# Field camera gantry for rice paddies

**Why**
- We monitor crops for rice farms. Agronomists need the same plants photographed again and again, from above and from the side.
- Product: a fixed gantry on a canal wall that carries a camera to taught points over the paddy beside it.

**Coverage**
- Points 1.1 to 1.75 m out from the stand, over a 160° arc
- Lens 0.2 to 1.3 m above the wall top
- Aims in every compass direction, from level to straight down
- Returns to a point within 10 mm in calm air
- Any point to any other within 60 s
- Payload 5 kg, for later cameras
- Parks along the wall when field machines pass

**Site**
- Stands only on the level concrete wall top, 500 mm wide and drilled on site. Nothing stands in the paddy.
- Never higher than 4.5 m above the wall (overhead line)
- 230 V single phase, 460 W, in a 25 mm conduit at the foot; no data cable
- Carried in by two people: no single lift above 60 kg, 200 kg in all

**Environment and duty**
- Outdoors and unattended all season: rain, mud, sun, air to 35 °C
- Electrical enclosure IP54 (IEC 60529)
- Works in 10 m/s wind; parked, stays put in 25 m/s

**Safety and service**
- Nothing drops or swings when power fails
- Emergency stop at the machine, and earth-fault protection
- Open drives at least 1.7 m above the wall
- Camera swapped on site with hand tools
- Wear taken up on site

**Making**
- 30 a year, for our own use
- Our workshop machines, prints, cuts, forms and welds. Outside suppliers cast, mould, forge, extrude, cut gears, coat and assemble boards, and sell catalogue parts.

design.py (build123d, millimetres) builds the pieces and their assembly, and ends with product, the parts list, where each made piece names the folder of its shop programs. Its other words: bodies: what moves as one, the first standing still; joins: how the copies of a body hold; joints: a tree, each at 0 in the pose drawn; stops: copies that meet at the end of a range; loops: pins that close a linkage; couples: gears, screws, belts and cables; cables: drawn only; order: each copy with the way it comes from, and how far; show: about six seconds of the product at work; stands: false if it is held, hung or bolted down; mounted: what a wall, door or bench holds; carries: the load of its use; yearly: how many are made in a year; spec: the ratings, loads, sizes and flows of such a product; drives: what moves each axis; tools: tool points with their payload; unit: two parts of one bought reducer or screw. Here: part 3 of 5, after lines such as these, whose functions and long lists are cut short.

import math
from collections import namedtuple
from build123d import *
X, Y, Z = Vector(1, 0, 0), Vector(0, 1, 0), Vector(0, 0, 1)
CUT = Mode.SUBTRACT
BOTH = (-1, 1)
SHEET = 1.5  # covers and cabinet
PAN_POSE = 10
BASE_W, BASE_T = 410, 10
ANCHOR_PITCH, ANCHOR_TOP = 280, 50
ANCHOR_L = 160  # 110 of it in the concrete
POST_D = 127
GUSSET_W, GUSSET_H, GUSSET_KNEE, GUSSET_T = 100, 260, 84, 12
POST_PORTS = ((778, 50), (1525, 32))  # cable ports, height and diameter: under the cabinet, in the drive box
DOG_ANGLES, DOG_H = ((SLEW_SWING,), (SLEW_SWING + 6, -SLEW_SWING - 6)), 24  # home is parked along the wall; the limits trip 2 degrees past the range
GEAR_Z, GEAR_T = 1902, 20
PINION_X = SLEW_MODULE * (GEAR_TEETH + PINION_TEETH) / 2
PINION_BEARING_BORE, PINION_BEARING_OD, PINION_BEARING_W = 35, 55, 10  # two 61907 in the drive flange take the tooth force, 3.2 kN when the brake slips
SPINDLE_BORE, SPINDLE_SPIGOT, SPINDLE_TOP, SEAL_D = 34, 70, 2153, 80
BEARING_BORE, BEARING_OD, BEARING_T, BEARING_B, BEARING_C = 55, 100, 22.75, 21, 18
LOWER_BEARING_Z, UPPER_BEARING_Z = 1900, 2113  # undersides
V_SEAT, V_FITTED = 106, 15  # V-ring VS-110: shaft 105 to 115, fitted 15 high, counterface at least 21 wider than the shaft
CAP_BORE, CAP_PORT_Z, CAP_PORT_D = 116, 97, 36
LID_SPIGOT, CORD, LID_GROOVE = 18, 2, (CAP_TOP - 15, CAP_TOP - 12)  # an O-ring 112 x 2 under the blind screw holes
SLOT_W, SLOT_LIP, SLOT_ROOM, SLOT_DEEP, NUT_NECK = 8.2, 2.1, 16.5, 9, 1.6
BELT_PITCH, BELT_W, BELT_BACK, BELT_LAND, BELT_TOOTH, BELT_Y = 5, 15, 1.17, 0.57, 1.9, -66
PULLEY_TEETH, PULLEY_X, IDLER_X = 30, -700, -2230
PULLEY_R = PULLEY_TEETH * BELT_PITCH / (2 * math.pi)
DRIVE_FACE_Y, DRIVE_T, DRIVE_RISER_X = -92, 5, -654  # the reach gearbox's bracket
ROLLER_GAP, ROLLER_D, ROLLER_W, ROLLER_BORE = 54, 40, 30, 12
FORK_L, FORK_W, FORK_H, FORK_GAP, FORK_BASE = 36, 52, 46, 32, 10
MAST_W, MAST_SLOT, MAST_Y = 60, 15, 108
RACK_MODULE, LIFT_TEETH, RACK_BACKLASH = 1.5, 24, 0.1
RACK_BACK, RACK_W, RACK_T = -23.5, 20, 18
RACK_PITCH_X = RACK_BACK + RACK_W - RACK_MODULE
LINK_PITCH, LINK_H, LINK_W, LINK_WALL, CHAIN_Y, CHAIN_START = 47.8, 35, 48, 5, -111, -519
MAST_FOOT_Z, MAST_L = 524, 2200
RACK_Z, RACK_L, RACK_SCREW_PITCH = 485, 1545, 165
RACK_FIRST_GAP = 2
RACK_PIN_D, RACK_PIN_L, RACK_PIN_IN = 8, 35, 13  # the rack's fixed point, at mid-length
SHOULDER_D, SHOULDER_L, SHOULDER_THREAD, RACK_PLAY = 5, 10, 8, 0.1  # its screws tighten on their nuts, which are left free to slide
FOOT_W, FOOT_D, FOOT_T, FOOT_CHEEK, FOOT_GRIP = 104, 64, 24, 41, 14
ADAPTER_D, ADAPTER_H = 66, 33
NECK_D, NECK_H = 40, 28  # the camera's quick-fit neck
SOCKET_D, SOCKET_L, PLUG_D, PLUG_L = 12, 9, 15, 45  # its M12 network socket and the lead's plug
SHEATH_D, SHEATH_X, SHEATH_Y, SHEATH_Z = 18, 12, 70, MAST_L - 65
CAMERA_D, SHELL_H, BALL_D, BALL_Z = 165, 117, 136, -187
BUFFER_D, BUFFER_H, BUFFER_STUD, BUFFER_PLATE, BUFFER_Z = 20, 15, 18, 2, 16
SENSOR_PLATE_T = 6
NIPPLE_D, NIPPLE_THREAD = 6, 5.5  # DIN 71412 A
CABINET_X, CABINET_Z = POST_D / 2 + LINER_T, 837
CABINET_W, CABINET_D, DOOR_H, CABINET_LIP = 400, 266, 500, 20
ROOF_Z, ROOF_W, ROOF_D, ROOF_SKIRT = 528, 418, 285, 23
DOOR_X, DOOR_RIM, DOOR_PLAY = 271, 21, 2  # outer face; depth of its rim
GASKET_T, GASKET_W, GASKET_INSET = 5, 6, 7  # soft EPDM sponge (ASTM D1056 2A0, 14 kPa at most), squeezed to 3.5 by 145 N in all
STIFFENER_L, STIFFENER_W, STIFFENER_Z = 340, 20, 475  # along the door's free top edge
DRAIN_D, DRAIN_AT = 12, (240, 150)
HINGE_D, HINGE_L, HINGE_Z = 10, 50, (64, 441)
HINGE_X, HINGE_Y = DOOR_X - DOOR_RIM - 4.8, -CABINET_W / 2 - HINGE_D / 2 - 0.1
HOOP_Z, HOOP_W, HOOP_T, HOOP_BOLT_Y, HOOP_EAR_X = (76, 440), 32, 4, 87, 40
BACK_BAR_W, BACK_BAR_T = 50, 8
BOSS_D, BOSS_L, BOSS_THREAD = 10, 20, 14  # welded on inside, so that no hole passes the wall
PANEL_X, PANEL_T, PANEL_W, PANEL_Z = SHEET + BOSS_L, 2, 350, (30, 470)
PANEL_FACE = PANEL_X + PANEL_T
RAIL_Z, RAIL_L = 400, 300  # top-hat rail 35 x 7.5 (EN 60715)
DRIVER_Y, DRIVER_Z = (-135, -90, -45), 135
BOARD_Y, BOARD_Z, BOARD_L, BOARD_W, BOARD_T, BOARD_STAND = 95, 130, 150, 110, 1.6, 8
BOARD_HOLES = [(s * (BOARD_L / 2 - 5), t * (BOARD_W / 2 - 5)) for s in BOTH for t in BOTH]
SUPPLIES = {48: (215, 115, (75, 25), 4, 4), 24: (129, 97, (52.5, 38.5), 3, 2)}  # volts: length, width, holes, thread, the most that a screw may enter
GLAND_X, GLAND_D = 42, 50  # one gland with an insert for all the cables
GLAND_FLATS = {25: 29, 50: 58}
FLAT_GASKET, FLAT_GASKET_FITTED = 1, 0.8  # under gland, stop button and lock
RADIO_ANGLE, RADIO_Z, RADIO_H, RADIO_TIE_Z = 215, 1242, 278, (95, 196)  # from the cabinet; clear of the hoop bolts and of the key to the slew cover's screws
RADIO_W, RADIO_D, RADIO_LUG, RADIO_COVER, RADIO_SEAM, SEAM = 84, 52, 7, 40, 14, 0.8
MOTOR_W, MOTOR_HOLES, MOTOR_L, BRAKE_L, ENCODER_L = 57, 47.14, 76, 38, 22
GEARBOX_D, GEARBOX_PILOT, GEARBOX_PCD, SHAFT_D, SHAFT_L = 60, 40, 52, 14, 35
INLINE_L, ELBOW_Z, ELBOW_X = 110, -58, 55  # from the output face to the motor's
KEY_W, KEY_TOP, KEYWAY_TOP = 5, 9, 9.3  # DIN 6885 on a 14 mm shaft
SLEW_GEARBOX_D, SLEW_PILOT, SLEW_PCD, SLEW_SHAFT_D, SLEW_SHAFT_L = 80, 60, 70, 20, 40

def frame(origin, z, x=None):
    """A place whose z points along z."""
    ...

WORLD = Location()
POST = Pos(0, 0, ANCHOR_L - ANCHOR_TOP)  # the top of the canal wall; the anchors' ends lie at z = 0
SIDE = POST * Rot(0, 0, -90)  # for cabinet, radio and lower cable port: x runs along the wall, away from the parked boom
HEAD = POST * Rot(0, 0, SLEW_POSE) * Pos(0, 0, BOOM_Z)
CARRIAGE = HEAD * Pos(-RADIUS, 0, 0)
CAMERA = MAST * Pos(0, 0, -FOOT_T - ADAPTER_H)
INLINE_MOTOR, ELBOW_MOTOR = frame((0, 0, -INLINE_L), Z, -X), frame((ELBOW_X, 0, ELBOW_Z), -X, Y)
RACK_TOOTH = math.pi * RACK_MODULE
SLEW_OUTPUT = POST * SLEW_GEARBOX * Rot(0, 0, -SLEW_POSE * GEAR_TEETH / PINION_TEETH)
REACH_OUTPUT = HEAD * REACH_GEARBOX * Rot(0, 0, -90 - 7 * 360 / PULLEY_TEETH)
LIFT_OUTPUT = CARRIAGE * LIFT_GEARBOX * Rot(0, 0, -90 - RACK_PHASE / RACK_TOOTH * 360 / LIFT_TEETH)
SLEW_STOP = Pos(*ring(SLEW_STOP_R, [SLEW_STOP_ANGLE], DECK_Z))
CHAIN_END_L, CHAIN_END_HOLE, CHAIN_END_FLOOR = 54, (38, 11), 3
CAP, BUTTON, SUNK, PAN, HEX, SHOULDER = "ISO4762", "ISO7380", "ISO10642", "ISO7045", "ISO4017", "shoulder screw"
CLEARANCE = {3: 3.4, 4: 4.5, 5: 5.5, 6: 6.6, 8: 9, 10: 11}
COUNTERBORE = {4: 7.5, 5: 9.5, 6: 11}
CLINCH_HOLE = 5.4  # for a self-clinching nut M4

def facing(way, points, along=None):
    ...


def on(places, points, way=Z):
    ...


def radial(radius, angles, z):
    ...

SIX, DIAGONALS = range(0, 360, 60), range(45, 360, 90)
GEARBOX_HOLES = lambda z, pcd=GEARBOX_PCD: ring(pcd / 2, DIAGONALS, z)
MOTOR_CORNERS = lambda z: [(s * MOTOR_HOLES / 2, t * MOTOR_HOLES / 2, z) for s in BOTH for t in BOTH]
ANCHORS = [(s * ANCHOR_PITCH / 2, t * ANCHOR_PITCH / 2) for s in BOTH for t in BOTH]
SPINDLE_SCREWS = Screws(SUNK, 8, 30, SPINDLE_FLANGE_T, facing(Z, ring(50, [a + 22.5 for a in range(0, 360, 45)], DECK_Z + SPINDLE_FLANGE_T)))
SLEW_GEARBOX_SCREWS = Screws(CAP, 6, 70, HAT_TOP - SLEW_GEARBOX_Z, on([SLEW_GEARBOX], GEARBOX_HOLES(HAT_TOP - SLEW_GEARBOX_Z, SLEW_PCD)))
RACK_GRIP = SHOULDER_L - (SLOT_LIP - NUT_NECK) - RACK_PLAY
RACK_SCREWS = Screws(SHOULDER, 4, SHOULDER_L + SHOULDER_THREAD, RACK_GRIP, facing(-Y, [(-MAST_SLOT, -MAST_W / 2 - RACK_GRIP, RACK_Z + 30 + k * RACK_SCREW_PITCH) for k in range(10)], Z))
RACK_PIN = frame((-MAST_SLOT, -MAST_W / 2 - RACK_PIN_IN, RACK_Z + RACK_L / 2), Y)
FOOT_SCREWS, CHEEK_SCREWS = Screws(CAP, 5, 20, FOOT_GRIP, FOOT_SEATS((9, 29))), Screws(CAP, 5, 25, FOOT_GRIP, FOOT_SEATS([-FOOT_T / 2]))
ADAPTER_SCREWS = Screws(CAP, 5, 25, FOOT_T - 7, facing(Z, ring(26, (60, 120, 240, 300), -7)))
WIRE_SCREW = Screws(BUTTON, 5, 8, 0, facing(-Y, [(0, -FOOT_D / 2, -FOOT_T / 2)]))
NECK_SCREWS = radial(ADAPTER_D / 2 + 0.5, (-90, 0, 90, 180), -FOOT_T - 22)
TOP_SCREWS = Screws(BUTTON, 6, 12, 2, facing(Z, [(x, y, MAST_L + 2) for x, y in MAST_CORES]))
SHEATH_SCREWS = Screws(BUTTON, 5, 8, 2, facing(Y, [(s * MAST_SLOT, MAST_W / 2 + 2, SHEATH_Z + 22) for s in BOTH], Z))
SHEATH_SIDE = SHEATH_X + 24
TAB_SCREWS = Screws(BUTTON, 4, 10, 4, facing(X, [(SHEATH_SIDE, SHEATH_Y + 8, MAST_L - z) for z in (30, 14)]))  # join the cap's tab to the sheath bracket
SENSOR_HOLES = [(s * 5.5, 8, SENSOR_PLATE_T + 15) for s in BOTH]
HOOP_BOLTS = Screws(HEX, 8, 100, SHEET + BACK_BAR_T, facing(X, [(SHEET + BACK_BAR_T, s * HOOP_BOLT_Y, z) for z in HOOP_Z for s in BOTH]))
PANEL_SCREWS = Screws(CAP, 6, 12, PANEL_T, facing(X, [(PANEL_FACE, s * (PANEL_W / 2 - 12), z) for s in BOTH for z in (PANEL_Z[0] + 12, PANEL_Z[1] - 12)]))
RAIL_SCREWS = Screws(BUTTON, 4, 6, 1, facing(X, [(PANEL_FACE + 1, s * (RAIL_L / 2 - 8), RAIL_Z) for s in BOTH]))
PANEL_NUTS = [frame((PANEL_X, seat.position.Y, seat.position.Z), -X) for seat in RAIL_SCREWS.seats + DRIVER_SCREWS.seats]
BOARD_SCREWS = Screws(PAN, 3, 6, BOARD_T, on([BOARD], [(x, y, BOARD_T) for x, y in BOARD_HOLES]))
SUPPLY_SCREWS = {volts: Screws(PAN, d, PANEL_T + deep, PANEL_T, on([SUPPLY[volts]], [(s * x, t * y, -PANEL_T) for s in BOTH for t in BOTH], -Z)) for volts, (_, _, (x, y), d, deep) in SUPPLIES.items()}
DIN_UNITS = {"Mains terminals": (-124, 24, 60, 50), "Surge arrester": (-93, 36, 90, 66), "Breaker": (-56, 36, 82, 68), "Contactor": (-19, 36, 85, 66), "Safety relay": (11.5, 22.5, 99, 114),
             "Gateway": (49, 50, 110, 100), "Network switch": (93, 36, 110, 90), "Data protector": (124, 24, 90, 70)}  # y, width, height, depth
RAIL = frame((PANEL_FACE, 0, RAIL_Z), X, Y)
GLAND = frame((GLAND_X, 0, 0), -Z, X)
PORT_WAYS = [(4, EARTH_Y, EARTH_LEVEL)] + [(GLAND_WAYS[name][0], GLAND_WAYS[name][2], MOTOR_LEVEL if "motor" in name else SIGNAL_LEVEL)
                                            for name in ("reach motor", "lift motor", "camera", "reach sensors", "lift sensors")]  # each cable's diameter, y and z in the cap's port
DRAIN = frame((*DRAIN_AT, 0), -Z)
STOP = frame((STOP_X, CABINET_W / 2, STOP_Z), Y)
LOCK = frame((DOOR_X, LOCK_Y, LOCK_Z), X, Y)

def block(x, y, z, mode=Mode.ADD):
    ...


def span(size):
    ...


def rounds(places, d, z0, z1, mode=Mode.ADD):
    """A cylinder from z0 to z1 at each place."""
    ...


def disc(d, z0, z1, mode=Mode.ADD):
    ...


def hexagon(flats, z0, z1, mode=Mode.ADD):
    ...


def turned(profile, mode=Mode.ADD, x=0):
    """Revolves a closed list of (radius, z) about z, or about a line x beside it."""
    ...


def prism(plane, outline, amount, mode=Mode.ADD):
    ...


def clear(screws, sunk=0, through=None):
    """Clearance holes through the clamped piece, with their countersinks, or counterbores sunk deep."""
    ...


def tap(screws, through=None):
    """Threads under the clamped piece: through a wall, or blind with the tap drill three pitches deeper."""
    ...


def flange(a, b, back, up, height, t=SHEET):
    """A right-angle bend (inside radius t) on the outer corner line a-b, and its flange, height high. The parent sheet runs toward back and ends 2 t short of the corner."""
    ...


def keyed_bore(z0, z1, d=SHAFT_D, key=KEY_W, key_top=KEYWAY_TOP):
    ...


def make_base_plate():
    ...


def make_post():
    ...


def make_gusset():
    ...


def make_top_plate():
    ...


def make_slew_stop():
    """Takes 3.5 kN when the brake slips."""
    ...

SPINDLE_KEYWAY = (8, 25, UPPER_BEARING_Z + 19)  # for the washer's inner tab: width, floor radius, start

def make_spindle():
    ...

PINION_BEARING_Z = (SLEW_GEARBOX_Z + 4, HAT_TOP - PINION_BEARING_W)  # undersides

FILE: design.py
def make_rack():
    """Pinned to the mast at mid-length. From there it swells and shrinks freely, up to 7 at each end, and its nuts slide with it."""
    m, lean = RACK_MODULE, math.tan(math.radians(20))
    half = lambda depth: RACK_TOOTH / 4 + RACK_BACKLASH / 2 - depth * lean
    gap = [(RACK_PITCH_X - depth, s * half(depth)) for s, depth in ((-1, -m), (-1, 1.25 * m), (1, 1.25 * m), (1, -m))]
    teeth = [(x, RACK_Z + RACK_FIRST_GAP + k * RACK_TOOTH + z) for k in range(int(RACK_L / RACK_TOOTH) + 1) for x, z in gap]
    tip = RACK_BACK + RACK_W
    with BuildPart() as rack:
        prism(Plane.XZ.offset(MAST_W / 2), [(RACK_BACK, RACK_Z), (tip, RACK_Z), *teeth, (tip, RACK_Z + RACK_L), (RACK_BACK, RACK_Z + RACK_L)], RACK_T)
        rounds(RACK_SCREWS.seats, SHOULDER_D + 0.1, 0, -RACK_GRIP, CUT)
        rounds(RACK_SCREWS.seats, 10, 0, RACK_T, CUT)
        rounds([RACK_PIN], RACK_PIN_D, -0.5, RACK_PIN_IN, CUT)
    return rack.part


def make_mast_foot():
    with BuildPart() as foot:
        block(span(MAST_W), span(FOOT_D), (-FOOT_T, 0))
        disc(PLUG_D + 5, -FOOT_T, 0, CUT)  # the camera's plug
        clear(ADAPTER_SCREWS, sunk=FOOT_T - ADAPTER_SCREWS.grip)
        tap(CHEEK_SCREWS)
        tap(WIRE_SCREW)
    return foot.part


def make_foot_cheek():
    with BuildPart() as plate:
        block((MAST_W / 2, FOOT_W / 2), span(FOOT_D), (-FOOT_T, FOOT_CHEEK))
        for screws in (FOOT_SCREWS, CHEEK_SCREWS):
            clear(screws, sunk=(FOOT_W - MAST_W) / 2 - FOOT_GRIP)
    return plate.part


ADAPTER_Z = -FOOT_T - ADAPTER_H
ADAPTER_OUTSIDE = [(ADAPTER_D / 2 - 1, ADAPTER_Z), (ADAPTER_D / 2, ADAPTER_Z + 1), (ADAPTER_D / 2, -FOOT_T)]
ADAPTER_INSIDE = [(NECK_D / 2 + 1, ADAPTER_Z), (NECK_D / 2, ADAPTER_Z + 1), (NECK_D / 2, -FOOT_T)]


def make_camera_adapter():
    with BuildPart() as adapter:
        turned(ADAPTER_OUTSIDE + ADAPTER_INSIDE[::-1])
        tap(ADAPTER_SCREWS)
        rounds(NECK_SCREWS, 5, 0, -15, CUT)
    return adapter.part


def make_mast_cap():
    t = TOP_SCREWS.grip
    with BuildPart() as cap:
        with BuildSketch(Plane.XY.offset(MAST_L)):
            with Locations((0, (SHEATH_Y + 22 - MAST_W / 2) / 2)):
                RectangleRounded(MAST_W, SHEATH_Y + 22 + MAST_W / 2, 2)  # its tail roofs the sheath's end
        extrude(amount=t)
        flange(*[(SHEATH_SIDE - t, SHEATH_Y + y, MAST_L + t) for y in (-2, 18)], -X, -Z, 40, t)
        clear(TOP_SCREWS)
        clear(TAB_SCREWS)
    return cap.part


def make_sheath_bracket():
    t, back, side = 2, MAST_W / 2, SHEATH_SIDE
    with BuildPart() as bracket:
        block((-25, side - 2 * t), (back + 2 * t, SHEATH_Y + 22), (SHEATH_Z, SHEATH_Z + t))
        flange(*[(x, back, SHEATH_Z) for x in span(50)], Y, Z, 31, t)
        flange(*[(side, y, SHEATH_Z) for y in (back + 2 * t, SHEATH_Y + 22)], -X, Z, MAST_L - SHEATH_Z, t)
        rounds([Pos(SHEATH_X, SHEATH_Y, SHEATH_Z)], 25.2, 0, t, CUT)
        clear(SHEATH_SCREWS)
        clear(TAB_SCREWS)
    return bracket.part


# The cabinet

CABINET_TOP = ROOF_Z - SHEET
LIP_Y = CABINET_W / 2 - CABINET_LIP


def make_cabinet_shell():
    r = 2 * SHEET
    with BuildPart() as shell:
        block((0, SHEET), span(CABINET_W - 2 * r), (0, CABINET_TOP))
        for s in BOTH:
            edge = lambda x: [(x, s * CABINET_W / 2, z) for z in (0, CABINET_TOP)]
            flange(*edge(0), -s * Y, X, CABINET_D - r)
            flange(*edge(CABINET_D), -X, -s * Y, CABINET_LIP)
        clear(HOOP_BOLTS)
        rounds([STOP], 22.4, 0, -SHEET, CUT)
    return shell.part


def make_cabinet_floor():
    r = 2 * SHEET
    with BuildPart() as floor:
        with BuildSketch() as outline:
            with Locations(((SHEET + CABINET_D - r) / 2, 0)):
                Rectangle(CABINET_D - r - SHEET, CABINET_W - 2 * SHEET)
            fillet(outline.vertices().group_by(Axis.X)[0], 2)
        extrude(amount=SHEET)
        flange(*[(CABINET_D, s * (LIP_Y - 0.2), 0) for s in BOTH], -X, Z, CABINET_LIP)
        rounds([GLAND], GLAND_D + 0.4, 0, -SHEET, CUT)
        rounds([DRAIN], DRAIN_D, 0, -SHEET, CUT)
    return floor.part


def make_cabinet_header():
    with BuildPart() as header:
        block((CABINET_D - SHEET, CABINET_D), span(2 * LIP_Y), (DOOR_H - CABINET_LIP, CABINET_TOP))
    return header.part


def make_cabinet_roof():
    r = 2 * SHEET
    with BuildPart() as roof:
        block((0, ROOF_D - r), span(ROOF_W - 2 * r), (CABINET_TOP, ROOF_Z))
        for s in BOTH:
            flange(*[(x, s * ROOF_W / 2, ROOF_Z) for x in (0, ROOF_D - r)], -s * Y, -Z, ROOF_SKIRT)
        flange(*[(ROOF_D, s * (ROOF_W / 2 - r - 0.5), ROOF_Z) for s in BOTH], -X, -Z, ROOF_SKIRT)
    return roof.part


def make_door():
    r, side, low = 2 * SHEET, CABINET_W / 2 + DOOR_PLAY + SHEET, -DOOR_PLAY - SHEET
    with BuildPart() as door:
        block((DOOR_X - SHEET, DOOR_X), span(2 * (side - r)), (low + r, DOOR_H))
        for s in BOTH:
            flange(*[(DOOR_X, s * side, z) for z in (low + r, DOOR_H)], -s * Y, -X, DOOR_RIM)
        flange(*[(DOOR_X, s * (side - r - 0.5), low) for s in BOTH], Z, -X, DOOR_RIM)
        with BuildSketch(Plane(LOCK)):  # 19 with flats of 16, for the cam lock
            Circle(9.6)
            Rectangle(20, 16.2, mode=Mode.INTERSECT)
        extrude(amount=-SHEET, mode=CUT)
    return door.part


def make_door_stiffener():
    inside = DOOR_X - SHEET
    with BuildPart() as angle:
        block((inside - SHEET, inside), span(STIFFENER_L), (STIFFENER_Z - STIFFENER_W, STIFFENER_Z - 2 * SHEET))
        flange(*[(inside, y, STIFFENER_Z) for y in span(STIFFENER_L)], -Z, -X, STIFFENER_W)
    return angle.part


def make_door_gasket():
    with BuildPart() as gasket:
        with BuildSketch(Plane.YZ.offset(DOOR_X - SHEET)):
            with Locations((0, DOOR_H / 2)):
                RectangleRounded(CABINET_W - 2 * GASKET_INSET, DOOR_H - 2 * GASKET_INSET, 6)
                RectangleRounded(CABINET_W - 2 * (GASKET_INSET + GASKET_W), DOOR_H - 2 * (GASKET_INSET + GASKET_W), 3, mode=CUT)
        extrude(amount=-GASKET_T)
    return gasket.part


def make_back_bar():
    """The hoop bolts' heads are welded to it all round, so that they neither turn nor leak."""
    with BuildPart() as bar:
        block((SHEET, SHEET + BACK_BAR_T), span(2 * HOOP_BOLT_Y + 40), span(BACK_BAR_W))
        rounds(facing(X, [(0, s * HOOP_BOLT_Y, 0) for s in BOTH]), CLEARANCE[8], 0, SHEET + BACK_BAR_T, CUT)
    return bar.part


HOOP_R, HOOP_END = CABINET_X + HOOP_T / 2, HOOP_BOLT_Y + 15  # the strap's middle line
HOOP_KNEE = 2 * HOOP_T


def make_hoop():
    ear = HOOP_EAR_X - HOOP_T / 2
    with BuildPart() as hoop:
        with BuildSketch():
            with BuildLine():
                for s in BOTH:
                    FilletPolyline((0, s * HOOP_R), (ear, s * HOOP_R), (ear, s * HOOP_END), radius=HOOP_KNEE)
                ThreePointArc((0, HOOP_R), (-HOOP_R, 0), (0, -HOOP_R))
            trace(line_width=HOOP_T)
        extrude(amount=HOOP_W / 2, both=True)
        rounds(facing(X, [(HOOP_EAR_X, s * HOOP_BOLT_Y, 0) for s in BOTH]), CLEARANCE[8], 0, -HOOP_T, CUT)
    return hoop.part


def make_mounting_panel():
    with BuildPart() as panel:
        with BuildSketch(Plane.YZ.offset(PANEL_X)):
            with Locations((0, sum(PANEL_Z) / 2)):
                RectangleRounded(PANEL_W, PANEL_Z[1] - PANEL_Z[0], 4)
        extrude(amount=PANEL_T)
        for screws in (PANEL_SCREWS, *SUPPLY_SCREWS.values()):
            clear(screws)
        rounds(PANEL_NUTS, CLINCH_HOLE, 0, -PANEL_T, CUT)
        rounds(BOARD_SCREWS.seats, 4.2, 0, -12, CUT)  # for the standoffs
    return panel.part


def make_controller_board():
    with BuildPart() as board:
        with BuildSketch():
            Rectangle(BOARD_L, BOARD_W)
            with Locations(*BOARD_HOLES):
                Circle(1.6, mode=CUT)
        extrude(amount=BOARD_T)
    return board.part


# Standard parts

HEADS = {CAP: {4: (7, 4), 5: (8.5, 5), 6: (10, 6), 8: (13, 8)}, BUTTON: {4: (7.6, 2.2), 5: (9.5, 2.75), 6: (10.5, 3.3), 10: (17.5, 5.5)},
         PAN: {3: (5.6, 2.4), 4: (8, 3.1)}, SUNK: {5: (11.2, 3.1), 6: (13.44, 3.72), 8: (17.92, 4.96)}, HEX: {6: (10, 4), 8: (13, 5.3)}}
NUTS = {4: (7, 3.2), 5: (8, 4.7), 6: (10, 5.2), 8: (13, 6.8), 12: (18, 10.8)}


def make_screw(screws):
    r, (across, high) = screws.d / 2, HEADS[screws.kind][screws.d]
    shank, rim = [(0, -screws.length), (r - 0.4, -screws.length), (r, 0.4 - screws.length)], across / 2
    with BuildPart() as screw:
        if screws.kind == HEX:
            turned(shank + [(r, 0), (0, 0)])
            hexagon(across, 0, high)
        elif screws.kind == SUNK:
            turned(shank + [(r, -high), (rim, 0), (0, 0)])
            hexagon(0.6 * screws.d, -0.5 * screws.d, 0, CUT)
        else:
            crown = [(rim, 0.9 * high), (0.9 * rim, high)] if screws.kind == CAP else [(rim, 0.2 * high), (0.8 * rim, 0.7 * high), (0.5 * rim, high)]
            turned(shank + [(r, 0), (rim, 0), *crown, (0, high)])
            hexagon((0.8 if screws.kind == CAP else 0.6) * screws.d, 0.4 * high, high, CUT)
    return screw.part


def make_shoulder_screw():
    """Origin under its head."""
    r, shoulder, end = RACK_SCREWS.d / 2, SHOULDER_D / 2, -RACK_SCREWS.length
    with BuildPart() as screw:
        turned([(0, end), (r - 0.4, end), (r, end + 0.4), (r, -SHOULDER_L - 2), (r - 0.5, -SHOULDER_L - 2), (r - 0.5, -SHOULDER_L), (shoulder, -SHOULDER_L), (shoulder, 0), (4.5, 0), (4.5, 3.6), (4.1, 4), (0, 4)])
        hexagon(2.5, 2, 4, CUT)
    return screw.part


def make_grease_nipple():
    """Origin under its hexagon."""
    with BuildPart() as nipple:
        disc(NIPPLE_D, -NIPPLE_THREAD, 0)
        chamfer(nipple.edges().group_by(Axis.Z)[0], 0.6)
        with BuildSketch():
            RegularPolygon(3.5, 6, major_radius=False, rotation=30)
        extrude(amount=3)
        turned([(0, 3), (3, 3), (2.45, 4.4), (2.45, 5.8), (3.25, 6.8), (3.25, 7.9), (1.6, 10.5), (0, 10.5)])
        with Locations((0, 0, 10.5)):
            Cylinder(1, 1, mode=CUT)
            with Locations((0, 0, -0.9)):
                Sphere(0.9)  # the ball that closes it
        disc(2.5, -NIPPLE_THREAD, 3, CUT)
    return nipple.part


def make_set_screw(d, length):
    with BuildPart() as screw:
        turned([(0, -length), (d / 2 - 0.6, -length), (d / 2, 0.6 - length), (d / 2, 0), (0, 0)])
        hexagon(d / 2, -d / 2, 0, CUT)
    return screw.part


def make_nut(d, flats=None, high=None):
    with BuildPart() as nut:
        hexagon(flats or NUTS[d][0], 0, high or NUTS[d][1])
        disc(d, 0, 20, CUT)
    return nut.part


def make_nylon_nut():
    with BuildPart() as nut:
        hexagon(NUTS[8][0], 0, NUTS[8][1])
        turned([(0, 6.8), (6.1, 6.8), (6.1, 8.3), (5.2, 9.2), (0, 9.2)])
        disc(8, 0, 10, CUT)
    return nut.part


SPRING_PIN_D, SPRING_PIN_L, SPRING_PIN_CHAMFER, SPRING_PIN_SLOT = 5, 20, 1, 0.6
SPRING_PIN_WALL = {5: 1, 8: 1.5}  # ISO 8752


def make_spring_pin(d, length):
    """As fitted; about 0.6 more across when free."""
    with BuildPart() as pin:
        with Locations((0, 0, -length / 2)):
            Cylinder(d / 2, length)
            chamfer(pin.edges().filter_by(GeomType.CIRCLE), SPRING_PIN_CHAMFER, SPRING_PIN_CHAMFER / 2)
            Cylinder(d / 2 - SPRING_PIN_WALL[d], length, mode=CUT)
        with Locations((0, -d / 2, -length / 2)):
            Box(SPRING_PIN_SLOT, d, length, mode=CUT)
    return pin.part


WELD_STUD_M, WELD_STUD_PITCH, WELD_STUD_L, WELD_STUD_FLANGE, WELD_STUD_H = 6, 1, 16, 7.5, 1


def make_weld_stud_stud():
    up = (Align.CENTER, Align.CENTER, Align.MIN)
    with BuildPart() as stud:
        Cylinder(WELD_STUD_FLANGE / 2, WELD_STUD_H, align=up)
        chamfer(stud.edges().group_by(Axis.Z)[-1], 0.25 * WELD_STUD_H)
        Cylinder(WELD_STUD_M / 2 - 0.33 * WELD_STUD_PITCH, 2, align=up)  # plain neck, where the rolled thread runs out
        with Locations((0, 0, 2)):
            Cylinder(WELD_STUD_M / 2, WELD_STUD_L - 2, align=up)
        chamfer(stud.edges().group_by(Axis.Z)[-1], 0.6 * WELD_STUD_PITCH)
    return stud.part


def make_weld_boss():
    with BuildPart() as boss:
        disc(BOSS_D, 0, BOSS_L)
        disc(PANEL_SCREWS.d, BOSS_L - BOSS_THREAD, BOSS_L, CUT)
    return boss.part

def make_o_ring():
    with BuildPart() as seal:
        Torus((CAP_BORE - CORD) / 2, CORD / 2)
    return seal.part


def make_sleeve(bore, outside, low, high):
    """Washers, pins, studs, standoffs and plain rings."""
    with BuildPart() as sleeve:
        disc(outside, low, high)
        if bore:
            disc(bore, low, high, CUT)
    return sleeve.part


def make_flat_gasket(bore, outside):
    """At its free thickness, in the middle of the gap that it is squeezed to."""
    return make_sleeve(bore, outside, (FLAT_GASKET_FITTED - FLAT_GASKET) / 2, (FLAT_GASKET_FITTED + FLAT_GASKET) / 2)


def make_clinch_nut():
    with BuildPart() as nut:
        turned([(2, -0.9), (CLINCH_HOLE / 2, -0.9), (CLINCH_HOLE / 2, 0), (3.95, 0), (3.95, 2), (2, 2)])
    return nut.part


def make_hammer_nut(d, length=7.8):
    """Its shoulders lie on z = 0, under the lips of a slot that runs along x. A longer one is slid in from the end, and can't turn."""
    with BuildPart() as nut:
        prism(Plane.YZ.offset(-length / 2), [(-8, 0), (-8, -2.4), (-6.2, -4.2), (6.2, -4.2), (8, -2.4), (8, 0), (3.9, 0), (3.9, NUT_NECK), (-3.9, NUT_NECK), (-3.9, 0)], length)
        disc(d, -5, 2, CUT)
    return nut.part


def make_bearing_cup():
    with BuildPart() as cup:
        turned([(41.2, 0), (BEARING_OD / 2 - 1.5, 0), (BEARING_OD / 2, 1.5), (BEARING_OD / 2, BEARING_C), (46, BEARING_C)])
    return cup.part


def make_bearing_cone():
    """Inner ring and its set of rollers."""
    r, low = BEARING_BORE / 2, BEARING_T - BEARING_B
    with BuildPart() as cone:
        turned([(r, low), (33, low), (33, 4), (42.2, 4), (45.93, BEARING_C), (39, BEARING_C + 1), (39, BEARING_T), (r + 2, BEARING_T), (r, BEARING_T - 2)])
    return cone.part


def make_pinion_bearing(inner):
    """The inner ring with its balls, or the outer ring with its seal."""
    bore, out, w = PINION_BEARING_BORE / 2, PINION_BEARING_OD / 2, PINION_BEARING_W
    inside = [(bore + 0.6, 0), (bore + 3, 0), (bore + 3, 2), (out - 3.02, 2), (out - 3.02, w - 2), (bore + 3, w - 2), (bore + 3, w), (bore + 0.6, w), (bore, w - 0.6), (bore, 0.6)]
    outside = [(out - 3, 0), (out - 0.6, 0), (out, 0.6), (out, w - 0.6), (out - 0.6, w), (bore + 3.02, w), (bore + 3.02, w - 1.5), (out - 3, w - 1.5)]
    with BuildPart() as ring_:
        turned(inside if inner else outside)
    return ring_.part


def make_lip_seal():
    r, out = SEAL_D / 2, BEARING_OD / 2
    with BuildPart() as seal:
        turned([(r + 2, 0), (out, 0), (out, 10), (out - 2.5, 10), (out - 2.5, 2.8), (r + 3, 2.8), (r + 3.5, 9), (r + 2, 9.5), (r, 7.2), (r + 2, 2.8)])
    return seal.part


def make_v_ring():
    """Stretched onto the head tube, against its shoulder; its lip presses on the spindle's flange."""
    r, bore = V_SEAT / 2, 0.97 * V_SEAT / 2
    with BuildPart() as seal:
        turned([(bore, 3.5), (r + 7, -0.8), (r + 8, -0.8), (r + 2, 4), (r + 7, 4.5), (r + 7, 8), (r + 2, V_FITTED), (bore, V_FITTED)])
    return seal.part


def make_tab_washer():
    with BuildPart() as washer:
        disc(67, 0, 1.5)
        with PolarLocations(36, 17):
            Box(9, 6, 1.5, align=(Align.CENTER, Align.CENTER, Align.MIN))
        disc(BEARING_BORE + 0.2, 0, 1.5, CUT)
        block((SPINDLE_KEYWAY[1] + 0.3, 29), span(SPINDLE_KEYWAY[0] - 0.4), (0, 1.5))
    return washer.part


def make_lock_nut():
    with BuildPart() as nut:
        turned([(BEARING_BORE / 2, 0), (33.5, 0), (37.5, 3), (37.5, 11), (BEARING_BORE / 2, 11)])
        with PolarLocations(37.5, 4):
            Box(6, 7, 30, mode=CUT)
    return nut.part


def make_gland(d, ways):
    """Ways: diameter, x and y of each cable."""
    with BuildPart() as gland:
        turned([(0, -8), (d / 2, -8), (d / 2, 0), (d / 2 + 1, 0), (d / 2 + 1, 17), (d / 2 - 2, 21), (0, 21)])
        hexagon(GLAND_FLATS[d], 0, 5)
        hexagon(d + 4, 7, 16)
        for cable, x, y in ways:
            rounds([Pos(x, -y)], cable + 0.3, -8, 21, CUT)
    return gland.part


def make_grommet(hole, wall):
    r = hole / 2
    with BuildPart() as grommet:
        turned([(r - 2, 2), (r + 2.5, 2), (r + 2.5, 0), (r, 0), (r, -wall), (r + 1, -wall), (r - 0.5, -wall - 3), (r - 2, -wall - 3)])
    return grommet.part


def make_port_bush(hole):
    r, free = hole / 2, 1.025 * hole / 2
    with BuildPart() as bush:
        turned([(r - 1.5, 2), (r + 3, 2), (r + 3, 0), (free, 0), (free, -11), (r - 0.5, -12), (r - 1.5, -12)])
    return bush.part


def make_port_seal():
    """A slit bush that grips each cable, and so bears the weight of those that hang in the post."""
    r, free = CAP_PORT_D / 2, CAP_PORT_D / 2 + 1
    with BuildPart() as bush:
        turned([(0, 2), (r + 3, 2), (r + 3, 0), (free, 0), (free, -11), (r - 0.5, -12), (0, -12)])
        for d, y, z in PORT_WAYS:
            rounds([Pos(y, CAP_PORT_Z - z)], d + 0.3, -12, 2, CUT)  # as they are before the bush is pressed in
    return bush.part


def make_drain_plug():
    r = DRAIN_D / 2
    with BuildPart() as plug:
        turned([(0, 6), (r + 2, 6), (r + 3, 5), (r + 3, 0), (r, 0), (r, -SHEET), (r + 1, -SHEET), (r - 0.5, -SHEET - 3), (0, -SHEET - 3)])
        disc(6, -SHEET - 3, 4, CUT)
        block(span(2), span(2 * DRAIN_D), (-SHEET - 3, -SHEET), CUT)  # water runs in at floor level
        rounds([frame((0, 0, 3), X)], 2, -DRAIN_D, DRAIN_D, CUT)  # and out sideways
    return plug.part


# Motors: origin on the flange's face, the shaft along +z


def motor_can(z0, z1, bore):
    with BuildSketch(Plane.XY.offset(z0)) as outline:
        Rectangle(MOTOR_W, MOTOR_W)
        with Locations(*MOTOR_CORNERS(0)):
            Circle(4.8, mode=CUT)
        with GridLocations(MOTOR_W, MOTOR_W, 2, 2):
            Rectangle(16, 16, mode=CUT)
    extrude(outline.sketch, amount=z1 - z0)
    disc(bore, z0 + 4, z1, CUT)


def make_motor_stator():
    with BuildPart() as stator:
        motor_can(-MOTOR_L, -5, 8.1)
        block(span(MOTOR_W), span(MOTOR_W), (-5, 0))
        disc(38.1, 0, 1.6)
        disc(36.4, 12 - MOTOR_L, -10, CUT)
        disc(8.1, -MOTOR_L, 2, CUT)
        rounds(facing(Z, MOTOR_CORNERS(0)), 5.2, -5, 0, CUT)
    return stator.part


def make_motor_rotor():
    tail = MOTOR_L + BRAKE_L
    with BuildPart() as rotor:
        disc(8, -tail - 10, 21)
        disc(36, 12.2 - MOTOR_L, -10.2)
        disc(30, -tail - 10, -tail - 8)  # code wheel
        disc(44, -MOTOR_L - 9, -MOTOR_L - 4)  # brake disc
    return rotor.part


def make_motor_brake():
    with BuildPart() as brake:
        motor_can(-MOTOR_L - BRAKE_L, -MOTOR_L, 8.4)
        disc(8.4, -MOTOR_L - BRAKE_L, -MOTOR_L, CUT)
        disc(46, -MOTOR_L - 9.2, -MOTOR_L - 3.8, CUT)
    return brake.part


def make_motor_encoder():
    """Origin on its front face; the one plug at the rear takes phases, encoder and brake."""
    with BuildPart() as encoder:
        motor_can(-ENCODER_L, 0, 40)
        disc(18, -ENCODER_L - 14, -ENCODER_L)
    return encoder.part


# Gearboxes


def gearbox_nose(depth, d=GEARBOX_D, pilot=GEARBOX_PILOT, pcd=GEARBOX_PCD, screw=5):
    disc(d, -depth, 0)
    disc(pilot - 0.04, 0, 3)
    rounds(facing(Z, GEARBOX_HOLES(0, pcd)), screw, -2 * screw, 0, CUT)


def motor_adapter(place):
    with Locations(place):
        Box(GEARBOX_D, GEARBOX_D, 25, align=(Align.CENTER, Align.CENTER, Align.MIN))
    rounds([place], 38.2, 0, 2, CUT)
    rounds([place], 32, 0, 22, CUT)
    rounds([place * frame((0, -8, 13), X)], 8, 0, GEARBOX_D, CUT)  # the key reaches the collar's screw here
    rounds(on([place], MOTOR_CORNERS(0)), 5, 0, 10, CUT)


def gearbox_room(depth, shaft=SHAFT_D):
    disc(shaft + 3.1, -8, 3, CUT)
    disc(3 * shaft + 2, -depth, -8, CUT)


def make_inline_gearbox():
    with BuildPart() as case:
        gearbox_nose(INLINE_L - 25, SLEW_GEARBOX_D, SLEW_PILOT, SLEW_PCD, SLEW_GEARBOX_SCREWS.d)
        motor_adapter(INLINE_MOTOR)
        gearbox_room(INLINE_L - 30, SLEW_SHAFT_D)
        rounds([INLINE_MOTOR], 24.2, 0, 30, CUT)
    return case.part


def make_elbow_gearbox():
    with BuildPart() as case:
        gearbox_nose(-ELBOW_Z - GEARBOX_D / 2)
        with Locations((0, 0, ELBOW_Z)):
            Box(GEARBOX_D, GEARBOX_D, GEARBOX_D)
        motor_adapter(ELBOW_MOTOR)
        gearbox_room(78)
        rounds([ELBOW_MOTOR], 24.2, 0, ELBOW_X, CUT)
    return case.part


def make_gearbox_output(d=SHAFT_D, length=SHAFT_L, key=KEY_W, key_top=KEY_TOP, deep=45):
    """Planet carrier, shaft and key; the shaft's end is tapped."""
    r = d / 2
    with BuildPart() as output:
        turned([(0, -deep), (3 * r, -deep), (3 * r, -8.2), (r + 1.5, -8.2), (r + 1.5, 4), (r - 0.01, 4), (r - 0.01, length - 0.5), (r - 0.5, length), (0, length)])
        block((0, key_top), span(key - 0.02), (6, length - 2))
        disc(key, length - 14, length, CUT)
    return output.part


def make_gearbox_input():
    """Slit collar and sun shaft, in the motor's frame."""
    with BuildPart() as hub:
        disc(29, 6, 20)
        disc(24, 20, 54.6)
        disc(8.02, 6, 22, CUT)
        block(span(1), (-15, 0), (6, 20), CUT)
        seat = frame((3, -8, 13), X)
        rounds([seat], COUNTERBORE[4], 0, 15, CUT)
        rounds([seat], CLEARANCE[4], 0, -3, CUT)
        rounds([seat], 4, -3, -18, CUT)
    return hub.part


# Belt drive

PULLEY_OD = 2 * (PULLEY_R - BELT_LAND)


def pulley_rim(z):
    """Teeth and flanges, centred on z."""
    with BuildSketch(Plane.XY.offset(z - 8.5)) as teeth:
        Circle(PULLEY_OD / 2)
        with PolarLocations(PULLEY_OD / 2, PULLEY_TEETH):
            Polygon((0.3, 1.7), (-1.2, 1.5), (-2.2, 0.8), (-2.2, -0.8), (-1.2, -1.5), (0.3, -1.7), align=None, mode=CUT)
    extrude(teeth.sketch, amount=17)
    rounds([Pos(0, 0, z + s * 9.25) for s in BOTH], 51, -0.75, 0.75)


def make_pulley():
    mid = BELT_Y - DRIVE_FACE_Y
    with BuildPart() as pulley:
        pulley_rim(mid)
        disc(33, mid - 18, mid - 10)
        keyed_bore(mid - 18, mid + 10)
        rounds(PULLEY_SCREWS, 5, -7, 5, CUT)
    return pulley.part


PULLEY_SCREWS = radial(KEY_TOP + 6, [0], BELT_Y - DRIVE_FACE_Y - 14) + radial(SHAFT_D / 2 + 6, [90], BELT_Y - DRIVE_FACE_Y - 14)  # on the key, on the shaft


def make_idler_pulley():
    with BuildPart() as pulley:
        pulley_rim(0)
        disc(30, -10, 10, CUT)
    return pulley.part


def make_idler_bearing():
    with BuildPart() as bearing:
        turned([(5, -11), (7.5, -11), (7.5, -9.5), (14.95, -9.5), (14.95, 9.5), (7.5, 9.5), (7.5, 11), (5, 11)])
    return bearing.part


def make_belt():
    """Origin on the drive pulley."""
    run = PULLEY_X - IDLER_X
    half = run + math.pi * PULLEY_R

    def point(s, depth):
        r, far, s = PULLEY_R - BELT_LAND - depth, *divmod(s % (2 * half), half)
        turn = max(s - run, 0) / PULLEY_R
        x, y = -min(s, run) - r * math.sin(turn), r * math.cos(turn)
        return (-run - x, -y) if far else (x, y)

    tooth = ((-1.45, 0), (-0.7, BELT_TOOTH), (0.7, BELT_TOOTH), (1.45, 0))
    inside = [point(k * BELT_PITCH + s, depth) for k in range(round(2 * half / BELT_PITCH)) for s, depth in tooth]
    with BuildSketch() as back:
        SlotCenterPoint((-run / 2, 0), (0, 0), 2 * (PULLEY_R + BELT_BACK))
    with BuildPart() as belt:
        extrude(Face(back.wire(), [Wire.make_polygon(inside)]), amount=BELT_W / 2, both=True)
    return belt.part


def make_roller():
    r, w = ROLLER_D / 2, ROLLER_W / 2
    with BuildPart() as roller:
        turned([(12, -w), (r - 1, -w), (r, 1 - w), (r, w - 1), (r - 1, w), (12, w)])
    return roller.part


def make_roller_bearing():
    r, w = ROLLER_BORE / 2, FORK_GAP / 2
    with BuildPart() as bearing:
        turned([(r + 0.5, -w), (8.5, -w), (8.5, 1.5 - w), (11.95, 1.5 - w), (11.95, w - 1.5), (8.5, w - 1.5), (8.5, w), (r + 0.5, w), (r, w - 0.5), (r, 0.5 - w)])
    return bearing.part


def make_buffer():
    with BuildPart() as buffer:
        turned([(0, BUFFER_PLATE), (BUFFER_D / 2, BUFFER_PLATE), (BUFFER_D / 2, BUFFER_H - 1), (BUFFER_D / 2 - 1, BUFFER_H), (0, BUFFER_H)])
    return buffer.part


def make_buffer_stud():
    with BuildPart() as stud:
        turned([(0, -BUFFER_STUD), (2.3, -BUFFER_STUD), (3, 0.7 - BUFFER_STUD), (3, 0), (BUFFER_D / 2 - 0.3, 0), (BUFFER_D / 2 - 0.3, BUFFER_PLATE), (0, BUFFER_PLATE)])
    return stud.part


# Cable chain: origin on a link's first pivot, the second on +x; it bends toward +z


def link_walls(outline, first, second):
    """Two side walls, each with an inner eye round the first pivot and an outer eye round the second."""
    out, mid, inner = LINK_W / 2, (LINK_W - LINK_WALL) / 2, LINK_W / 2 - LINK_WALL
    for s in BOTH:
        prism(Plane.XZ.offset(-max(s * out, s * inner)), outline, LINK_WALL)
    for x, (y0, y1) in ((first, (inner, mid - 0.1)), (second, (mid + 0.1, out))):
        if x is not None:
            eyes = [frame((x, 0, 0), s * Y) for s in BOTH]
            rounds(eyes, LINK_H + 0.8, 0, out, CUT)
            rounds(eyes, LINK_H, y0, y1)
            block((x - LINK_H / 2 - 1, x) if x == second else (x, x + LINK_H / 2 + 1), (y0, y1), span(LINK_H - 12))
            block((x - LINK_H / 2 - 1, x) if x == second else (x, x + LINK_H / 2 + 1), (-y0, -y1), span(LINK_H - 12))
            rounds(eyes, 8.1 if x == second else 8, 0, out, CUT)


def make_chain_link():
    h = LINK_H / 2
    with BuildPart() as link:
        link_walls([(4, -h), (LINK_PITCH - 4, -h), (LINK_PITCH, 0), (LINK_PITCH - 9, h), (9, h), (0, 0)], 0, LINK_PITCH)
        for s in BOTH:
            block((LINK_PITCH / 2 - 9, LINK_PITCH / 2 + 9), span(LINK_W - 2 * LINK_WALL - 0.4), (s * h, s * (h - 3.5)))  # crossbars
            block((LINK_PITCH / 2 - 5, LINK_PITCH / 2 + 5), span(LINK_W - 2), (s * h, s * (h - 3.5)))
    return link.part


def chain_end(s):
    """The fixed end (s = -1) or the moving one (s = 1), with a floor to screw it down by."""
    h = LINK_H / 2
    link_walls([(s * 6, -h), (s * CHAIN_END_L, -h), (s * CHAIN_END_L, h), (s * 9, h), (0, 0)], *((0, None) if s > 0 else (None, 0)))
    block((s * 24, s * CHAIN_END_L), span(LINK_W), (s * h, s * (h - CHAIN_END_FLOOR)))
    rounds([Pos(s * CHAIN_END_HOLE[0], t * CHAIN_END_HOLE[1]) for t in BOTH], CLEARANCE[4], -h, h, CUT)


def make_chain_foot():
    with BuildPart() as end:
        chain_end(-1)
    return end.part


def make_chain_head():
    with BuildPart() as end:
        chain_end(1)
    return end.part


def make_chain_pin():
    with BuildPart() as pin:
        disc(8, LINK_W / 2 - LINK_WALL, LINK_W / 2 + 0.1)
        disc(15, LINK_W / 2 + 0.1, LINK_W / 2 + 0.9)
    return pin.part


# Sensors


def make_sensor():
    """Block sensor, 18 x 18 x 36, on its plate."""
    with BuildPart() as sensor:
        block(span(18), (-20, 16), (SENSOR_PLATE_T, SENSOR_PLATE_T + 18))
        fillet(sensor.edges().filter_by(Axis.Y), 1)
        rounds(facing(Z, SENSOR_HOLES), 3.2, -15, 0, CUT)
        rounds(facing(Z, SENSOR_HOLES), 6, 0, 3, CUT)
    return sensor.part


def make_dog():
    with BuildPart() as dog:
        hexagon(10, 0, DOG_H)
        disc(6, -10, 0)
    return dog.part


JUNCTION_PORTS = (-20, 0, 20)


def make_junction():
    with BuildPart() as box:
        block(span(80), span(24), (0, 6))
        block(span(58), span(24), (0, 18))
        rounds([Pos(x, 0) for x in JUNCTION_PORTS], 10, 18, 28)
        rounds([frame((0, 0, 10), -Y)], 12, 0, 20)
        rounds([Pos(s * 34, 0) for s in BOTH], CLEARANCE[4], 0, 6, CUT)
    return box.part


# Camera: origin on top of its shell; the lens looks toward -y

CAMERA_LUG = frame((-8, -58, -33), (0, -0.85, 0.5))


def make_camera_shell():
    r = CAMERA_D / 2
    with BuildPart() as shell:
        with BuildSketch(Plane.XZ):
            with BuildLine():
                Polyline((0, -SHELL_H + 4), (0, NECK_H), (NECK_D / 2 - 1, NECK_H), (NECK_D / 2 - 0.1, NECK_H - 1), (NECK_D / 2 - 0.1, 14), (17.5, 14), (17.5, 8), (NECK_D / 2 - 0.1, 8), (NECK_D / 2 - 0.1, 0), (32, 0))
                ThreePointArc((32, 0), (55, -20), (70, -48))
                Polyline((70, -48), (69, -48.3), (69.3, -49.3), (70.5, -49.3))  # the seam
                ThreePointArc((70.5, -49.3), (79, -82), (r, -SHELL_H))
                Polyline((r, -SHELL_H), (r - 4, -SHELL_H), (r - 4, -SHELL_H + 4), (0, -SHELL_H + 4))
            make_face()
        revolve(axis=Axis.Z)
        disc(40.2, -SHELL_H, -70, CUT)
        rounds([CAMERA_LUG], 12, -4, 7)
        disc(SOCKET_D, NECK_H, NECK_H + SOCKET_L)
    return shell.part


def make_camera_plug():
    """Origin on top of the neck. The lead has 150 of slack in the mast, so that the plug comes out with the camera."""
    with BuildPart() as plug:
        turned([(SOCKET_D / 2, 1), (PLUG_D / 2, 1), (PLUG_D / 2, 30), (4.5, PLUG_L), (0, PLUG_L), (0, SOCKET_L), (SOCKET_D / 2, SOCKET_L)])
    return plug.part


def make_camera_yoke():
    r = BALL_D / 2
    with BuildPart() as yoke:
        with Locations((0, 0, BALL_Z)):
            Sphere(r)
        with BuildSketch(Plane.XY.offset(BALL_Z)):
            Circle(r)
            Rectangle(BALL_D, 84, mode=Mode.INTERSECT)
        extrude(amount=-BALL_Z - SHELL_H - 10)
        block(span(91), span(2 * BALL_D), (BALL_Z - r, -SHELL_H - 14), CUT)
        turned([(0, -70.5), (20, -70.5), (20, -SHELL_H + 3.5), (76, -SHELL_H + 3.5), (76, -SHELL_H - 2), (66, -SHELL_H - 15), (0, -SHELL_H - 15)])
        rounds([frame((0, 0, BALL_Z), X)], BALL_D - 0.5, -45.5, 45.5, CUT)
        rounds([frame((0, 0, BALL_Z), X)], 20.1, -56, 56, CUT)
    return yoke.part


def make_camera_ball():
    """Origin on the tilt axis."""
    with BuildPart() as ball:
        Sphere(BALL_D / 2 - 0.7)
        block(span(90), (-54, BALL_D), span(BALL_D), Mode.INTERSECT)
        rounds([frame((0, 0, 0), X)], 20, -55, 55)
        rounds([frame((0, 0, 0), -Y)], 72, 51, 55, CUT)
        rounds(facing(Y, [(s * 25, 0, t * 20) for s in BOTH for t in BOTH]), 6, 54, BALL_D / 2, CUT)  # wells of the screws that close it
    return ball.part


def make_camera_window():
    with BuildPart() as glass:
        rounds([frame((0, 0, 0), -Y)], 72, 51, 53)
        rounds([frame((0, 0, 4), -Y)], 38, 53, 54.5)
        rounds([frame((0, 0, 4), -Y)], 30, 53.5, 54.5, CUT)
    return glass.part


# On the post and in the cabinet


def make_radio():
    """In the post's frame, facing +x."""
    r = POST_D / 2
    back, front = r + RADIO_LUG, r + RADIO_LUG + RADIO_D
    with BuildPart() as radio:
        block((back, front), span(RADIO_W), (0, RADIO_H))
        fillet(radio.edges().filter_by(Axis.X), 20)
        fillet(radio.faces().sort_by(Axis.X)[-1].edges(), 16)
        with BuildSketch(Plane.YZ.offset(back + RADIO_SEAM)):  # the seam between the shells
            with Locations((0, RADIO_H / 2)):
                Rectangle(2 * RADIO_W, 2 * RADIO_H)
                RectangleRounded(RADIO_W - 2 * SEAM, RADIO_H - 2 * SEAM, 20 - SEAM, mode=CUT)
        extrude(amount=SEAM, mode=CUT)
        with BuildSketch(Plane.XY.offset(RADIO_COVER)):  # the edge of the ports' cover
            with Locations((back + RADIO_SEAM + RADIO_D / 2, 0)):
                Rectangle(RADIO_D, 2 * RADIO_W)
            with Locations((back, 0)):
                RectangleRounded(2 * (RADIO_D - SEAM), RADIO_W - 2 * SEAM, 16 - SEAM, mode=CUT)
        extrude(amount=SEAM, mode=CUT)
        block((front - 1.5, front), span(24), (18, RADIO_COVER - 4), CUT)  # the cover's window
        for z in RADIO_TIE_Z:
            block((r, back + 1), span(24), (z - 26, z + 26))
            block((r + 2, r + 4), span(24), (z - 3, z + 3), CUT)
            for s in BOTH:
                block((r + 2, back - 1), span(24), (z + s * 7, z + s * 22), CUT)
    return radio.part


def make_radio_tie():
    r = POST_D / 2
    with BuildPart() as tie:
        with BuildSketch() as loop:
            with BuildLine():
                ThreePointArc(*[(r * math.cos(a), r * math.sin(a)) for a in (0.5, math.pi, -0.5)])
                Polyline((r * math.cos(0.5), -r * math.sin(0.5)), (r + 2, -12), (r + 2, 12), (r * math.cos(0.5), r * math.sin(0.5)))
            inside = make_face()
            offset(amount=1.3, kind=Kind.INTERSECTION)
            add(inside, mode=CUT)
        extrude(amount=2.4, both=True)
    return tie.part


def make_hinge_half(side):
    """The lower half (-1) has the pin."""
    land = -CABINET_W / 2 - (DOOR_PLAY + SHEET) * (side > 0) - HINGE_Y
    with BuildPart() as half:
        block((0, side * (HINGE_D - 1)), (land - 3, land), (0, side * (HINGE_L / 2 - 4)))
        turned([(0, 0), (HINGE_D / 2, 0), (HINGE_D / 2, side * (HINGE_L / 2 - 3)), (2, side * HINGE_L / 2), (0, side * HINGE_L / 2)])
        disc(6 + 0.1 * (side > 0), 0, 18 + 2 * (side > 0), CUT if side > 0 else Mode.ADD)
    return half.part


def make_lock_barrel():
    with BuildPart() as barrel:
        disc(19, -16, FLAT_GASKET_FITTED)
        block(span(20), span(16), (-16, FLAT_GASKET_FITTED), Mode.INTERSECT)
        turned([(0, FLAT_GASKET_FITTED), (17, FLAT_GASKET_FITTED), (16, 3), (12, 5), (0, 5)])
        disc(13.1, -16, 5, CUT)
    return barrel.part


def make_lock_cam():
    grip = DOOR_X - CABINET_D + SHEET  # the cam is cranked forward to the lip's rear face
    with BuildPart() as cam:
        disc(13, -18.2, 5)
        block(span(2), span(8), (-5, 5), CUT)
        prism(Plane.XZ.offset(-8), [(-8, -16.2), (-8, -18.2), (17, -18.2), (17, -grip), (15, -grip), (15, -16.2)], 16)
        prism(Plane.YZ.offset(17), [(-8, -grip), (0, -grip), (12, -grip - 3), (12, -grip - 5), (0, -grip - 2), (-8, -grip - 2)], 16)  # its ramp draws the door 3 onto the gasket
    return cam.part


def make_stop_body():
    with BuildPart() as body:
        turned([(0, -16), (11, -16), (11, FLAT_GASKET_FITTED), (14.75, FLAT_GASKET_FITTED), (14.75, 11), (0, 11)])
        disc(14.1, -5, 11, CUT)
    return body.part


def make_stop_contacts():
    with BuildPart() as contacts:
        disc(29, -SHEET - 6, -SHEET)  # ring nut
        block(span(30), span(38), (-47, -SHEET - 6))
        disc(22, -16, 0, CUT)
    return contacts.part


def make_stop_button():
    with BuildPart() as button:
        turned([(0, 0), (7, 0), (7, 20), (20, 24), (20, 33), (14, 38), (0, 39)])
    return button.part


def make_supply(volts):
    length, width, (x, y), d, deep = SUPPLIES[volts]
    with BuildPart() as supply:
        block((-length / 2, length / 2 - 17), span(width), (0, 30))
        block(span(length), span(width - 16), (0, 17))  # the row of terminals
        with Locations((-8, 0, 30)):
            with GridLocations(8, 0, length // 12, 1):
                Box(3, width - 30, 2, mode=CUT)  # vents
        rounds([Pos(s * x, t * y) for s in BOTH for t in BOTH], d, 0, deep + 1, CUT)
    return supply.part


def make_driver():
    """Stands on edge: origin on the panel, z out of it, y up."""
    with BuildPart() as driver:
        block(span(34), span(122), (0, 3))
        block(span(34), span(102), (0, 75))
        with Locations((14, 0, 42)):
            with GridLocations(0, 10, 1, 9):
                Box(6, 5, 66, mode=CUT)  # fins
        block((-13, -1), span(92), (75, 86))  # plugs
        rounds([Pos(0, s * 56) for s in BOTH], CLEARANCE[4], 0, 3, CUT)
    return driver.part


def make_din_rail():
    half = [(12.5, 1), (12.5, 7.5), (17.5, 7.5), (17.5, 6.5), (13.5, 6.5), (13.5, 0)]
    with BuildPart() as rail:
        prism(Plane.YZ.offset(-RAIL_L / 2), half + [(-y, z) for y, z in half[::-1]], RAIL_L)
        rounds([RAIL.inverse() * seat for seat in RAIL_SCREWS.seats], CLEARANCE[4], -1, 0, CUT)
    return rail.part


def make_din_unit(name):
    """Snaps over the rail's lips; the wires go in above and below."""
    _, width, height, depth = DIN_UNITS[name]
    with BuildPart() as unit:
        block(span(width), span(height), (4, depth - 20))
        block(span(width), span(45), (4, depth))
        block(span(width), span(42), (4, 7.5), CUT)
        for s in BOTH:
            block(span(width), (s * 16.5, s * 21), (7.5, 22), CUT)
            prism(Plane.YZ.offset(-width / 2), [(s * y, z) for y, z in ((17.5, 22), (17.5, 6.5), (16.8, 6.5), (17.7, 4), (18.7, 4), (18.7, 22))], width)  # latch
        if name == "Breaker":
            block(span(width - 6), span(8), (depth, depth + 10))  # its lever is the isolator
    return unit.part


def fitted(link, screws):
    screw = make_screw(screws)
    return [link * seat * screw for seat in screws.seats]


def nuts_under(link, screws, length=7.8, play=0):
    """The hammer nuts of screws that go into a profile's slots."""
    nut = make_hammer_nut(screws.d, length)
    return [link * seat * Pos(0, 0, -screws.grip - SLOT_LIP - play) * nut for seat in screws.seats]


def copies(places, piece, link=WORLD):
    return [link * place * piece for place in places]


BEARINGS = [frame((0, 0, LOWER_BEARING_Z + BEARING_T), -Z), Pos(0, 0, UPPER_BEARING_Z)]
IDLER = HEAD * frame((IDLER_X, BELT_Y, 0), Y, Z)
OUTPUTS = [SLEW_OUTPUT, REACH_OUTPUT, LIFT_OUTPUT]
PANNED = CAMERA * Rot(0, 0, PAN_POSE)
HINGES = [Pos(HINGE_X, HINGE_Y, z) for z in HINGE_Z]
DRIVERS = [frame((PANEL_FACE, y, DRIVER_Z), X, Y) for y in DRIVER_Y]
DIN = {name: RAIL * Pos(y, 0, 0) for name, (y, *_) in DIN_UNITS.items()}
PINION_BEARINGS = [frame((PINION_X, 0, PINION_BEARING_Z[0] + PINION_BEARING_W), -Z), Pos(PINION_X, 0, PINION_BEARING_Z[1])]  # seals outward
EARTHED = (POST, HEAD, CARRIAGE)
SLEW_SENSOR_L, SLEW_SENSOR_TOP = 50, GEAR_Z - DOG_H - 2

if __name__ == "__main__":
    gearbox_input = make_gearbox_input()
    assembly = Compound(children=[
        POST * make_base_plate(),  # Base plate-1
        POST * make_post(),  # Post-1
        *copies([Rot(0, 0, a) * frame((POST_D / 2, GUSSET_T / 2, BASE_T), -Y, X) for a in DIAGONALS], make_gusset(), POST),  # Gusset
        POST * make_top_plate(),  # Top plate-1
        POST * SLEW_STOP * make_slew_stop(),  # Slew stop-1
        *copies([Pos(x, y, ANCHOR_TOP) for x, y in ANCHORS], make_sleeve(0, 12, -ANCHOR_L, 0), POST),  # Anchor stud
        *copies([Pos(x, y, BASE_T) for x, y in ANCHORS], make_sleeve(13, 24, 0, 2.5), POST),  # Anchor washer
        *copies([Pos(x, y, BASE_T + 2.5) for x, y in ANCHORS], make_nut(12), POST),  # Anchor nut
        SIDE * frame((POST_D / 2, 0, POST_PORTS[0][0]), X) * make_port_bush(POST_PORTS[0][1]),  # Lower bush-1
        POST * frame((POST_D / 2, 0, POST_PORTS[1][0]), X) * make_port_bush(POST_PORTS[1][1]),  # Upper bush-1
        POST * make_spindle(),  # Spindle-1
        *fitted(POST, SPINDLE_SCREWS),  # Spindle screw
